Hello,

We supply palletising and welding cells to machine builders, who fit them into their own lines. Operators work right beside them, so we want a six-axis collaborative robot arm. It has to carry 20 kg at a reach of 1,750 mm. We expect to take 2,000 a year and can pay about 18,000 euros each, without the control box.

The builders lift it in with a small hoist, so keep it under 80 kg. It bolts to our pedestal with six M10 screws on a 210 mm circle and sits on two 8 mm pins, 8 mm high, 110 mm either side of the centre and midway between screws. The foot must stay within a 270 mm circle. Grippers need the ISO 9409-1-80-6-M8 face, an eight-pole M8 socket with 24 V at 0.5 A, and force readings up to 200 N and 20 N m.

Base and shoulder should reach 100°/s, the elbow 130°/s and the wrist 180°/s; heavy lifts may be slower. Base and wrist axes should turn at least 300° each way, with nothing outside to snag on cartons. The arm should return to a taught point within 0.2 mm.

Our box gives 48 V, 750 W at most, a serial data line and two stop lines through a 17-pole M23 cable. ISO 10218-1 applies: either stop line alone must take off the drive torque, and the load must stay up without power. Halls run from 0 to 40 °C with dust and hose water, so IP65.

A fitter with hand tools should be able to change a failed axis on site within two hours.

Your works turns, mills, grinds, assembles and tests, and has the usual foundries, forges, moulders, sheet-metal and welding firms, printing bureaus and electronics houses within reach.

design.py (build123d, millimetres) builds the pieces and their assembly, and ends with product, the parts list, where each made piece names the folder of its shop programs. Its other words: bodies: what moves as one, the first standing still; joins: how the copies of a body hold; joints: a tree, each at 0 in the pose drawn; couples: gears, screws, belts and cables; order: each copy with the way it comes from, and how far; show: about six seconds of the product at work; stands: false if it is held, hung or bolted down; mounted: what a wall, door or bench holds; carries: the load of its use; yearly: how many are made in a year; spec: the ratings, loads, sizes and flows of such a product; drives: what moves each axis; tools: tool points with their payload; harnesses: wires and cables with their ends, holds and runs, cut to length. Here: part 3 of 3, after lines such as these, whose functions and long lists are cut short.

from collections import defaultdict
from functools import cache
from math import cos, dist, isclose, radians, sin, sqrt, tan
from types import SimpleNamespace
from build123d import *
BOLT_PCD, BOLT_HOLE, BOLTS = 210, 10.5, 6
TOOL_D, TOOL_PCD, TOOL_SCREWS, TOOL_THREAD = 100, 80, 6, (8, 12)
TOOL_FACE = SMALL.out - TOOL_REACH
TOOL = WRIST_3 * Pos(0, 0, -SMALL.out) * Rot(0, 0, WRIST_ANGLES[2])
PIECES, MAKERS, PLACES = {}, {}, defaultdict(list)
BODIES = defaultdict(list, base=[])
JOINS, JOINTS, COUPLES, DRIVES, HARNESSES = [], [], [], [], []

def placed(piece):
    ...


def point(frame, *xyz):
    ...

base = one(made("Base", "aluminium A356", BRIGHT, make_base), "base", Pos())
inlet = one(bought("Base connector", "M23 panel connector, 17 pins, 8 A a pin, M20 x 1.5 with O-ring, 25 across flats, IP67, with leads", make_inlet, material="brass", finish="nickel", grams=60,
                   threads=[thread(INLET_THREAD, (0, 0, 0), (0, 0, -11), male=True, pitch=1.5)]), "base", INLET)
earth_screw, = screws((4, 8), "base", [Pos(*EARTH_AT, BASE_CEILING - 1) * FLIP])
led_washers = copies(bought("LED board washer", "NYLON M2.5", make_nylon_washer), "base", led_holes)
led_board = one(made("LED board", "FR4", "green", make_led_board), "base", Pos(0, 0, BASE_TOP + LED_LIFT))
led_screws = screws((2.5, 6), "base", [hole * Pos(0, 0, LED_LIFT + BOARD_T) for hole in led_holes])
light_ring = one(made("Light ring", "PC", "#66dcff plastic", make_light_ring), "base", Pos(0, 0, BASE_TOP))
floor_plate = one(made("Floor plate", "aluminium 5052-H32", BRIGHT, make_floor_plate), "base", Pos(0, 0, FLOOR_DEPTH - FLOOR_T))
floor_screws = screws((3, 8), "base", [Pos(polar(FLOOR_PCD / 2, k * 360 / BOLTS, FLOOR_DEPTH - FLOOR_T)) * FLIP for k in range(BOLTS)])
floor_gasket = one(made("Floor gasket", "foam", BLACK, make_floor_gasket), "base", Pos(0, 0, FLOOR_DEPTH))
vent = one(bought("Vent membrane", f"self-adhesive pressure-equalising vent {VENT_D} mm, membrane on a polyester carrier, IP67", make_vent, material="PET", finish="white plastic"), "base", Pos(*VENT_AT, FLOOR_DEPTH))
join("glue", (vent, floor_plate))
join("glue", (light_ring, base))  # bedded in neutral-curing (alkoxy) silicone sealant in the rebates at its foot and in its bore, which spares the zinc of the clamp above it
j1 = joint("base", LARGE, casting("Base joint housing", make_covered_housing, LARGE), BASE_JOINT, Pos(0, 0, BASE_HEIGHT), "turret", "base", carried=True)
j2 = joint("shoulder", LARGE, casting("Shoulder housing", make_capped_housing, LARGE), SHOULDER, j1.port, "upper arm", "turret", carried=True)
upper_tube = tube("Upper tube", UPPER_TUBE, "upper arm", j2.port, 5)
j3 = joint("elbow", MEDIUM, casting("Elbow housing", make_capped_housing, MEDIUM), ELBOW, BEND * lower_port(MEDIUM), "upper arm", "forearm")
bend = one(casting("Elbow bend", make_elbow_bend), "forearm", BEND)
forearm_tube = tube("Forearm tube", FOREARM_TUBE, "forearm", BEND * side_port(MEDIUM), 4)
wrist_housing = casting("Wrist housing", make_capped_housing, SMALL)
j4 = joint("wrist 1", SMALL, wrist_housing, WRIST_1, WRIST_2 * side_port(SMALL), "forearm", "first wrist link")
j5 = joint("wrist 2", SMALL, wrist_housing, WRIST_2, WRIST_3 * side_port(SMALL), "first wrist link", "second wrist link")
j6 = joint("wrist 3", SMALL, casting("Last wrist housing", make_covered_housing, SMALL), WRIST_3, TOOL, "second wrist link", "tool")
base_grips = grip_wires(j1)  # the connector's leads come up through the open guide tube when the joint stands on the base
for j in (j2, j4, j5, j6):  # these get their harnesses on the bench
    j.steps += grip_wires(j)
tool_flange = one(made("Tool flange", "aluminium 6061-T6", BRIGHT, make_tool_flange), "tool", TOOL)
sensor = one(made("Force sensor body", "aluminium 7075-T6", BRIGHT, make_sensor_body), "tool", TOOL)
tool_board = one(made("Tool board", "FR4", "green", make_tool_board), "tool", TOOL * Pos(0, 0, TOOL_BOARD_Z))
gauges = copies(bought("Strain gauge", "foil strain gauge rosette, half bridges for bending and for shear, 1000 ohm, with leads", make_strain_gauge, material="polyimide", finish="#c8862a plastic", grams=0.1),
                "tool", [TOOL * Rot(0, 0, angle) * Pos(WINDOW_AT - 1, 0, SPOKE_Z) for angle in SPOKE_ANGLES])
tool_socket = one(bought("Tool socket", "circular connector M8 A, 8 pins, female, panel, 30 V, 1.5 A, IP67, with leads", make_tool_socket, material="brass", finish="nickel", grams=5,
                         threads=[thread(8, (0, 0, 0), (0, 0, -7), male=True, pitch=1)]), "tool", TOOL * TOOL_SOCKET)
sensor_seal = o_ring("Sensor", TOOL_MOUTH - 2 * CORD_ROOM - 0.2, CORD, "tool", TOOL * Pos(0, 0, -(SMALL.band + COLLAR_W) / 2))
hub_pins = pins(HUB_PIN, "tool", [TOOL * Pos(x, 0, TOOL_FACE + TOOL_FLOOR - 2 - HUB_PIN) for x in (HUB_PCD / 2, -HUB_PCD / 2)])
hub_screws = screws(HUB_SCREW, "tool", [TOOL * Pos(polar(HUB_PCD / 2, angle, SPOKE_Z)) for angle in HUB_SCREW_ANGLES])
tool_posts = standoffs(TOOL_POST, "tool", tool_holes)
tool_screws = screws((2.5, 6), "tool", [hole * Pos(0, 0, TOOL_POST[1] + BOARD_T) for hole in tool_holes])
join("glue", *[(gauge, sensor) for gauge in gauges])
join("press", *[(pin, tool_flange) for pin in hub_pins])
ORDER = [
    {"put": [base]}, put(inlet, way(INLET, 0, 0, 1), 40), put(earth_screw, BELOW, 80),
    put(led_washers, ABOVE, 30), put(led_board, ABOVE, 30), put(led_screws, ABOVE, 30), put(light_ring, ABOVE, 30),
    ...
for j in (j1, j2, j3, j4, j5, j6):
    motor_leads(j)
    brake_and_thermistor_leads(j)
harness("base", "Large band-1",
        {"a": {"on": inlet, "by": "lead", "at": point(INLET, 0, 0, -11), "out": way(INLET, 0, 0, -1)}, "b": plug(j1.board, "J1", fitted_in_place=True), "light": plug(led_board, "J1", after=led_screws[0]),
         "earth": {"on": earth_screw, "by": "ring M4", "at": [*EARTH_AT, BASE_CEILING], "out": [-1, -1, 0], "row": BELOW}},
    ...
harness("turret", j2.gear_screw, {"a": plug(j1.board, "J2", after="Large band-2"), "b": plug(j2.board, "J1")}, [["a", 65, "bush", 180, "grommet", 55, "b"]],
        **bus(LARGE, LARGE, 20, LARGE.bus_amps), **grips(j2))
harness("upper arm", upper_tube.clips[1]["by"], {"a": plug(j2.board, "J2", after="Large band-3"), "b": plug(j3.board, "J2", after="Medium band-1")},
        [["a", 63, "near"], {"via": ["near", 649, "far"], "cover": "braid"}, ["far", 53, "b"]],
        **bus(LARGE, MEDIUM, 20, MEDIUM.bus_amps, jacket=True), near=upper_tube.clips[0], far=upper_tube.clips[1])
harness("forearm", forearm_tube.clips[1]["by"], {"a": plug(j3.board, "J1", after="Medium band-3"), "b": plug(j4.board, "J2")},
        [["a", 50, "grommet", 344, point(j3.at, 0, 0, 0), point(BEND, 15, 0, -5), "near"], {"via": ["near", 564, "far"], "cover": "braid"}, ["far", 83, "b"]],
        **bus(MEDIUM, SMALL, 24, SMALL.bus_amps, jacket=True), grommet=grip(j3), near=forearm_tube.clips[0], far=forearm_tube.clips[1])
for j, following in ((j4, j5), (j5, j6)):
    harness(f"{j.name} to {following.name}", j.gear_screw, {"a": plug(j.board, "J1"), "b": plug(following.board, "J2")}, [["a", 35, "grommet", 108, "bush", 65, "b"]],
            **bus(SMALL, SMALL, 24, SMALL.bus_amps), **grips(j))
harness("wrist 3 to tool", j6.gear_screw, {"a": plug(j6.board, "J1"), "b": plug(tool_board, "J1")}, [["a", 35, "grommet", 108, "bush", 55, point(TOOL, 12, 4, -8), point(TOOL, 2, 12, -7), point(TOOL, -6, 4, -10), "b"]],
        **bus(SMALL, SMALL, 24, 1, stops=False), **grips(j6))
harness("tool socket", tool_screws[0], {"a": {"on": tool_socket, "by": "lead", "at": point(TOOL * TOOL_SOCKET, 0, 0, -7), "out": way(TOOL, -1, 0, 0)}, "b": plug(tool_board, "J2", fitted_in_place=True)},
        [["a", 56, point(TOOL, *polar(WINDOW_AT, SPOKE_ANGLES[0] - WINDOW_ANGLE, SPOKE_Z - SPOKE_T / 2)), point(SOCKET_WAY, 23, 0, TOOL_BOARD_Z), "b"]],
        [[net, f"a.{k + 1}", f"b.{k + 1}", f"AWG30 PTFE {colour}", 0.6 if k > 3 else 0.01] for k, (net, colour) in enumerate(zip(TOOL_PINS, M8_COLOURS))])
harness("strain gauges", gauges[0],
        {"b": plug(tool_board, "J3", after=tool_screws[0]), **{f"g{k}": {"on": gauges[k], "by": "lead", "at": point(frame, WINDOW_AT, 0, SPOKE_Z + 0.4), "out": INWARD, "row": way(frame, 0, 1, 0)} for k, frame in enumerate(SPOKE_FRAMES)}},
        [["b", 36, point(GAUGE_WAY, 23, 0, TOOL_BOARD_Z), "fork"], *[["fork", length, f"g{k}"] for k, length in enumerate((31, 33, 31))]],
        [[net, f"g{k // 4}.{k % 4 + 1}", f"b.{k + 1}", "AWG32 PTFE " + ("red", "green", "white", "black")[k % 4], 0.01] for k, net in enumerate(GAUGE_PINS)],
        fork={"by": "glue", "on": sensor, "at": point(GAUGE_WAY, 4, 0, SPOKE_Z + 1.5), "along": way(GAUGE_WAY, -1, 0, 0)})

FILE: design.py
if __name__ == "__main__":
    assembly = Compound(children=[
        *placed("Base"),  # Base
        *placed("Base connector"),  # Base connector
        *placed("Screw M4x8"),  # Screw M4x8
        *placed("LED board washer"),  # LED board washer
        *placed("LED board"),  # LED board
        *placed("Screw M2.5x6"),  # Screw M2.5x6
        *placed("Light ring"),  # Light ring
        *placed("Floor plate"),  # Floor plate
        *placed("Screw M3x8"),  # Screw M3x8
        *placed("Floor gasket"),  # Floor gasket
        *placed("Vent membrane"),  # Vent membrane
        *placed("Base joint housing"),  # Base joint housing
        *placed("Large motor case"),  # Large motor case
        *placed("Large rear plate"),  # Large rear plate
        *placed("Large heat bridge"),  # Large heat bridge
        *placed("Large motor shaft"),  # Large motor shaft
        *placed("Large output flange"),  # Large output flange
        *placed("Large guide tube"),  # Large guide tube
        *placed("Large seal ring"),  # Large seal ring

        *placed("Large drive board"),  # Large drive board
        *placed("Large main bearing outer ring"),  # Large main bearing outer ring
        *placed("Large crossed rollers"),  # Large crossed rollers
        *placed("Large toothed output ring"),  # Large toothed output ring
        *placed("Large flexspline"),  # Large flexspline
        *placed("Large wave generator"),  # Large wave generator
        *placed("Large stator"),  # Large stator
        *placed("Large windings"),  # Large windings
        *placed("Large rotor"),  # Large rotor
        *placed("Large brake magnet"),  # Large brake magnet
        *placed("Large brake armature"),  # Large brake armature
        *placed("Large brake disc"),  # Large brake disc
        *placed("Large brake hub"),  # Large brake hub
        *placed("Large shaft bearing inner ring"),  # Large shaft bearing inner ring
        *placed("Large shaft bearing outer ring"),  # Large shaft bearing outer ring
        *placed("Large wave spring"),  # Large wave spring
        *placed("Large retaining ring"),  # Large retaining ring
        *placed("Large guide bearing inner ring"),  # Large guide bearing inner ring
        *placed("Large guide bearing outer ring"),  # Large guide bearing outer ring
        *placed("Large motor encoder ring"),  # Large motor encoder ring
        *placed("Large output encoder ring"),  # Large output encoder ring
        *placed("Large gap pad"),  # Large gap pad
        *placed("Encoder read head"),  # Encoder read head
        *placed("Motor terminal"),  # Motor terminal
        *placed("Screw M4x6"),  # Screw M4x6
        *placed("Key 4x10"),  # Key 4x10
        *placed("Large shaft seal"),  # Large shaft seal
        *placed("Large output seal"),  # Large output seal
        *placed("Standoff M4x30"),  # Standoff M4x30
        *placed("Screw M4x30"),  # Screw M4x30
        *placed("Screw M2.5x16"),  # Screw M2.5x16
        *placed("Screw M4x40"),  # Screw M4x40
        *placed("Screw M6x55"),  # Screw M6x55
        *placed("Screw M6x20"),  # Screw M6x20
        *placed("Locating pin 6"),  # Locating pin 6
        *placed("Split grommet 25x4.5"),  # Split grommet 25x4.5
        *placed("Large port O ring"),  # Large port O ring
        *placed("Large friction shim"),  # Large friction shim
        *placed("Shoulder housing"),  # Shoulder housing
        *placed("Upper tube"),  # Upper tube
        *placed("Upper tube collar"),  # Upper tube collar
        *placed("Cable clip 98x5"),  # Cable clip 98x5
        *placed("Upper tube end ring"),  # Upper tube end ring
        *placed("Locating pin 5"),  # Locating pin 5
        *placed("Cable clip 78x5"),  # Cable clip 78x5
        *placed("Medium port O ring"),  # Medium port O ring
        *placed("Medium friction shim"),  # Medium friction shim
        *placed("Elbow housing"),  # Elbow housing
        *placed("Medium motor case"),  # Medium motor case
        *placed("Medium rear plate"),  # Medium rear plate
        *placed("Medium heat bridge"),  # Medium heat bridge
        *placed("Medium motor shaft"),  # Medium motor shaft
        *placed("Medium output flange"),  # Medium output flange
        *placed("Medium guide tube"),  # Medium guide tube
        *placed("Medium seal ring"),  # Medium seal ring
        *placed("Medium drive board"),  # Medium drive board
        *placed("Medium main bearing outer ring"),  # Medium main bearing outer ring
        *placed("Medium crossed rollers"),  # Medium crossed rollers
        *placed("Medium toothed output ring"),  # Medium toothed output ring
        *placed("Medium flexspline"),  # Medium flexspline
        *placed("Medium wave generator"),  # Medium wave generator
        *placed("Medium stator"),  # Medium stator
        *placed("Medium windings"),  # Medium windings
        *placed("Medium rotor"),  # Medium rotor
        *placed("Medium brake magnet"),  # Medium brake magnet
        *placed("Medium brake armature"),  # Medium brake armature
        *placed("Medium brake disc"),  # Medium brake disc
        *placed("Medium brake hub"),  # Medium brake hub
        *placed("Medium shaft bearing inner ring"),  # Medium shaft bearing inner ring
        *placed("Medium shaft bearing outer ring"),  # Medium shaft bearing outer ring
        *placed("Medium wave spring"),  # Medium wave spring
        *placed("Medium retaining ring"),  # Medium retaining ring
        *placed("Medium guide bearing inner ring"),  # Medium guide bearing inner ring
        *placed("Medium guide bearing outer ring"),  # Medium guide bearing outer ring
        *placed("Medium motor encoder ring"),  # Medium motor encoder ring
        *placed("Medium output encoder ring"),  # Medium output encoder ring
        *placed("Medium gap pad"),  # Medium gap pad
        *placed("Medium shaft seal"),  # Medium shaft seal
        *placed("Medium output seal"),  # Medium output seal
        *placed("Standoff M4x25"),  # Standoff M4x25
        *placed("Screw M3x20"),  # Screw M3x20
        *placed("Screw M4x35"),  # Screw M4x35
        *placed("Screw M5x45"),  # Screw M5x45
        *placed("Screw M5x20"),  # Screw M5x20
        *placed("Split grommet 18x3.5"),  # Split grommet 18x3.5
        *placed("Elbow bend"),  # Elbow bend
        *placed("Forearm tube"),  # Forearm tube
        *placed("Forearm tube collar"),  # Forearm tube collar
        *placed("Cable clip 78x4"),  # Cable clip 78x4
        *placed("Forearm tube end ring"),  # Forearm tube end ring
        *placed("Locating pin 4"),  # Locating pin 4
        *placed("Cable clip 42x4"),  # Cable clip 42x4
        *placed("Small port O ring"),  # Small port O ring
        *placed("Wrist housing"),  # Wrist housing
        *placed("Small motor case"),  # Small motor case
        *placed("Small rear plate"),  # Small rear plate
        *placed("Small heat bridge"),  # Small heat bridge
        *placed("Small motor shaft"),  # Small motor shaft
        *placed("Small output flange"),  # Small output flange
        *placed("Small guide tube"),  # Small guide tube
        *placed("Small seal ring"),  # Small seal ring
        *placed("Small drive board"),  # Small drive board
        *placed("Small main bearing outer ring"),  # Small main bearing outer ring
        *placed("Small crossed rollers"),  # Small crossed rollers
        *placed("Small toothed output ring"),  # Small toothed output ring
        *placed("Small flexspline"),  # Small flexspline
        *placed("Small wave generator"),  # Small wave generator
        *placed("Small stator"),  # Small stator
        *placed("Small windings"),  # Small windings
        *placed("Small rotor"),  # Small rotor
        *placed("Small brake magnet"),  # Small brake magnet
        *placed("Small brake armature"),  # Small brake armature
        *placed("Small brake disc"),  # Small brake disc
        *placed("Small brake hub"),  # Small brake hub
        *placed("Small shaft bearing inner ring"),  # Small shaft bearing inner ring
        *placed("Small shaft bearing outer ring"),  # Small shaft bearing outer ring
        *placed("Small wave spring"),  # Small wave spring
        *placed("Small retaining ring"),  # Small retaining ring
        *placed("Small guide bearing inner ring"),  # Small guide bearing inner ring
        *placed("Small guide bearing outer ring"),  # Small guide bearing outer ring
        *placed("Small motor encoder ring"),  # Small motor encoder ring
        *placed("Small output encoder ring"),  # Small output encoder ring
        *placed("Small gap pad"),  # Small gap pad
        *placed("Key 2x6"),  # Key 2x6
        *placed("Small shaft seal"),  # Small shaft seal
        *placed("Small output seal"),  # Small output seal
        *placed("Standoff M3x18"),  # Standoff M3x18
        *placed("Screw M3x25"),  # Screw M3x25
        *placed("Screw M3x30"),  # Screw M3x30
        *placed("Screw M3x16"),  # Screw M3x16
        *placed("Split grommet 14x3.5"),  # Split grommet 14x3.5
        *placed("Last wrist housing"),  # Last wrist housing
        *placed("Split bush 32x4.5"),  # Split bush 32x4.5
        *placed("Split bush 13x3.5"),  # Split bush 13x3.5
        *placed("Tool flange"),  # Tool flange
        *placed("Force sensor body"),  # Force sensor body
        *placed("Tool board"),  # Tool board
        *placed("Strain gauge"),  # Strain gauge
        *placed("Tool socket"),  # Tool socket
        *placed("Sensor O ring"),  # Sensor O ring
        *placed("Screw M5x25"),  # Screw M5x25
        *placed("Standoff M2.5x10"),  # Standoff M2.5x10
        *placed("Large clamp half"),  # Large clamp half
        *placed("Large band"),  # Large band
        *placed("Medium clamp half"),  # Medium clamp half
        *placed("Screw M5x16"),  # Screw M5x16
        *placed("Medium band"),  # Medium band
        *placed("Small clamp half"),  # Small clamp half
        *placed("Screw M4x12"),  # Screw M4x12
        *placed("Small band"),  # Small band
        *placed("Large cover"),  # Large cover
        *placed("Large cover gasket"),  # Large cover gasket
        *placed("Large cap"),  # Large cap
        *placed("Large cap gasket"),  # Large cap gasket
        *placed("Medium cap"),  # Medium cap
        *placed("Medium cap gasket"),  # Medium cap gasket
        *placed("Small cap"),  # Small cap
        *placed("Small cap gasket"),  # Small cap gasket
        *placed("Small cover"),  # Small cover
        *placed("Small cover gasket"),  # Small cover gasket
    ])

product = {
    "name": "Six-axis collaborative robot arm, 20 kg, 1750 mm",
    "yearly": 2000,
    "pieces": PIECES,
    "bodies": dict(BODIES),
    "joins": JOINS,
    "joints": JOINTS,
    "couples": COUPLES,
    "drives": DRIVES,  # outstretched with 20 kg the shoulder bears 649 N m: it holds that at rest, and lifts it for seconds; the rated 484 limits the average over a cycle
    "tools": [{"on": tool_flange, "at": point(TOOL, 0, 0, TOOL_FACE), "payload_kg": 20}],
    "harnesses": HARNESSES,
    "order": ORDER,
    "show": [
        {"move": {"base": 40, "shoulder": 70, "elbow": 15, "wrist 1": -35, "wrist 3": -180}, "seconds": 1.6},
        {"move": {"base": -20, "shoulder": 45, "elbow": 25, "wrist 1": -70, "wrist 2": 0, "wrist 3": 0}, "seconds": 1.4},
        {"move": {"base": -100, "shoulder": 75, "elbow": 30, "wrist 1": -45, "wrist 3": 180}, "seconds": 1.6},
        {"move": {"base": -40, "shoulder": 25, "elbow": 30, "wrist 1": -20, "wrist 2": 70, "wrist 3": 90}, "seconds": 1.2},
        {"move": {"base": 0, "shoulder": 0, "elbow": 0, "wrist 1": 0, "wrist 2": 0, "wrist 3": 0}, "seconds": 1.2},
    ],
    "carries": [{"on": [tool_flange], "newtons": 200}],
    "stands": False,
    "mounted": [base],
    "spec": {"grams": 64000, "volts": 48, "watts": 750, "ip": 65, "mates": [[base, f"PCD {BOLT_PCD}"], [tool_flange, f"PCD {TOOL_PCD}"]]},
}
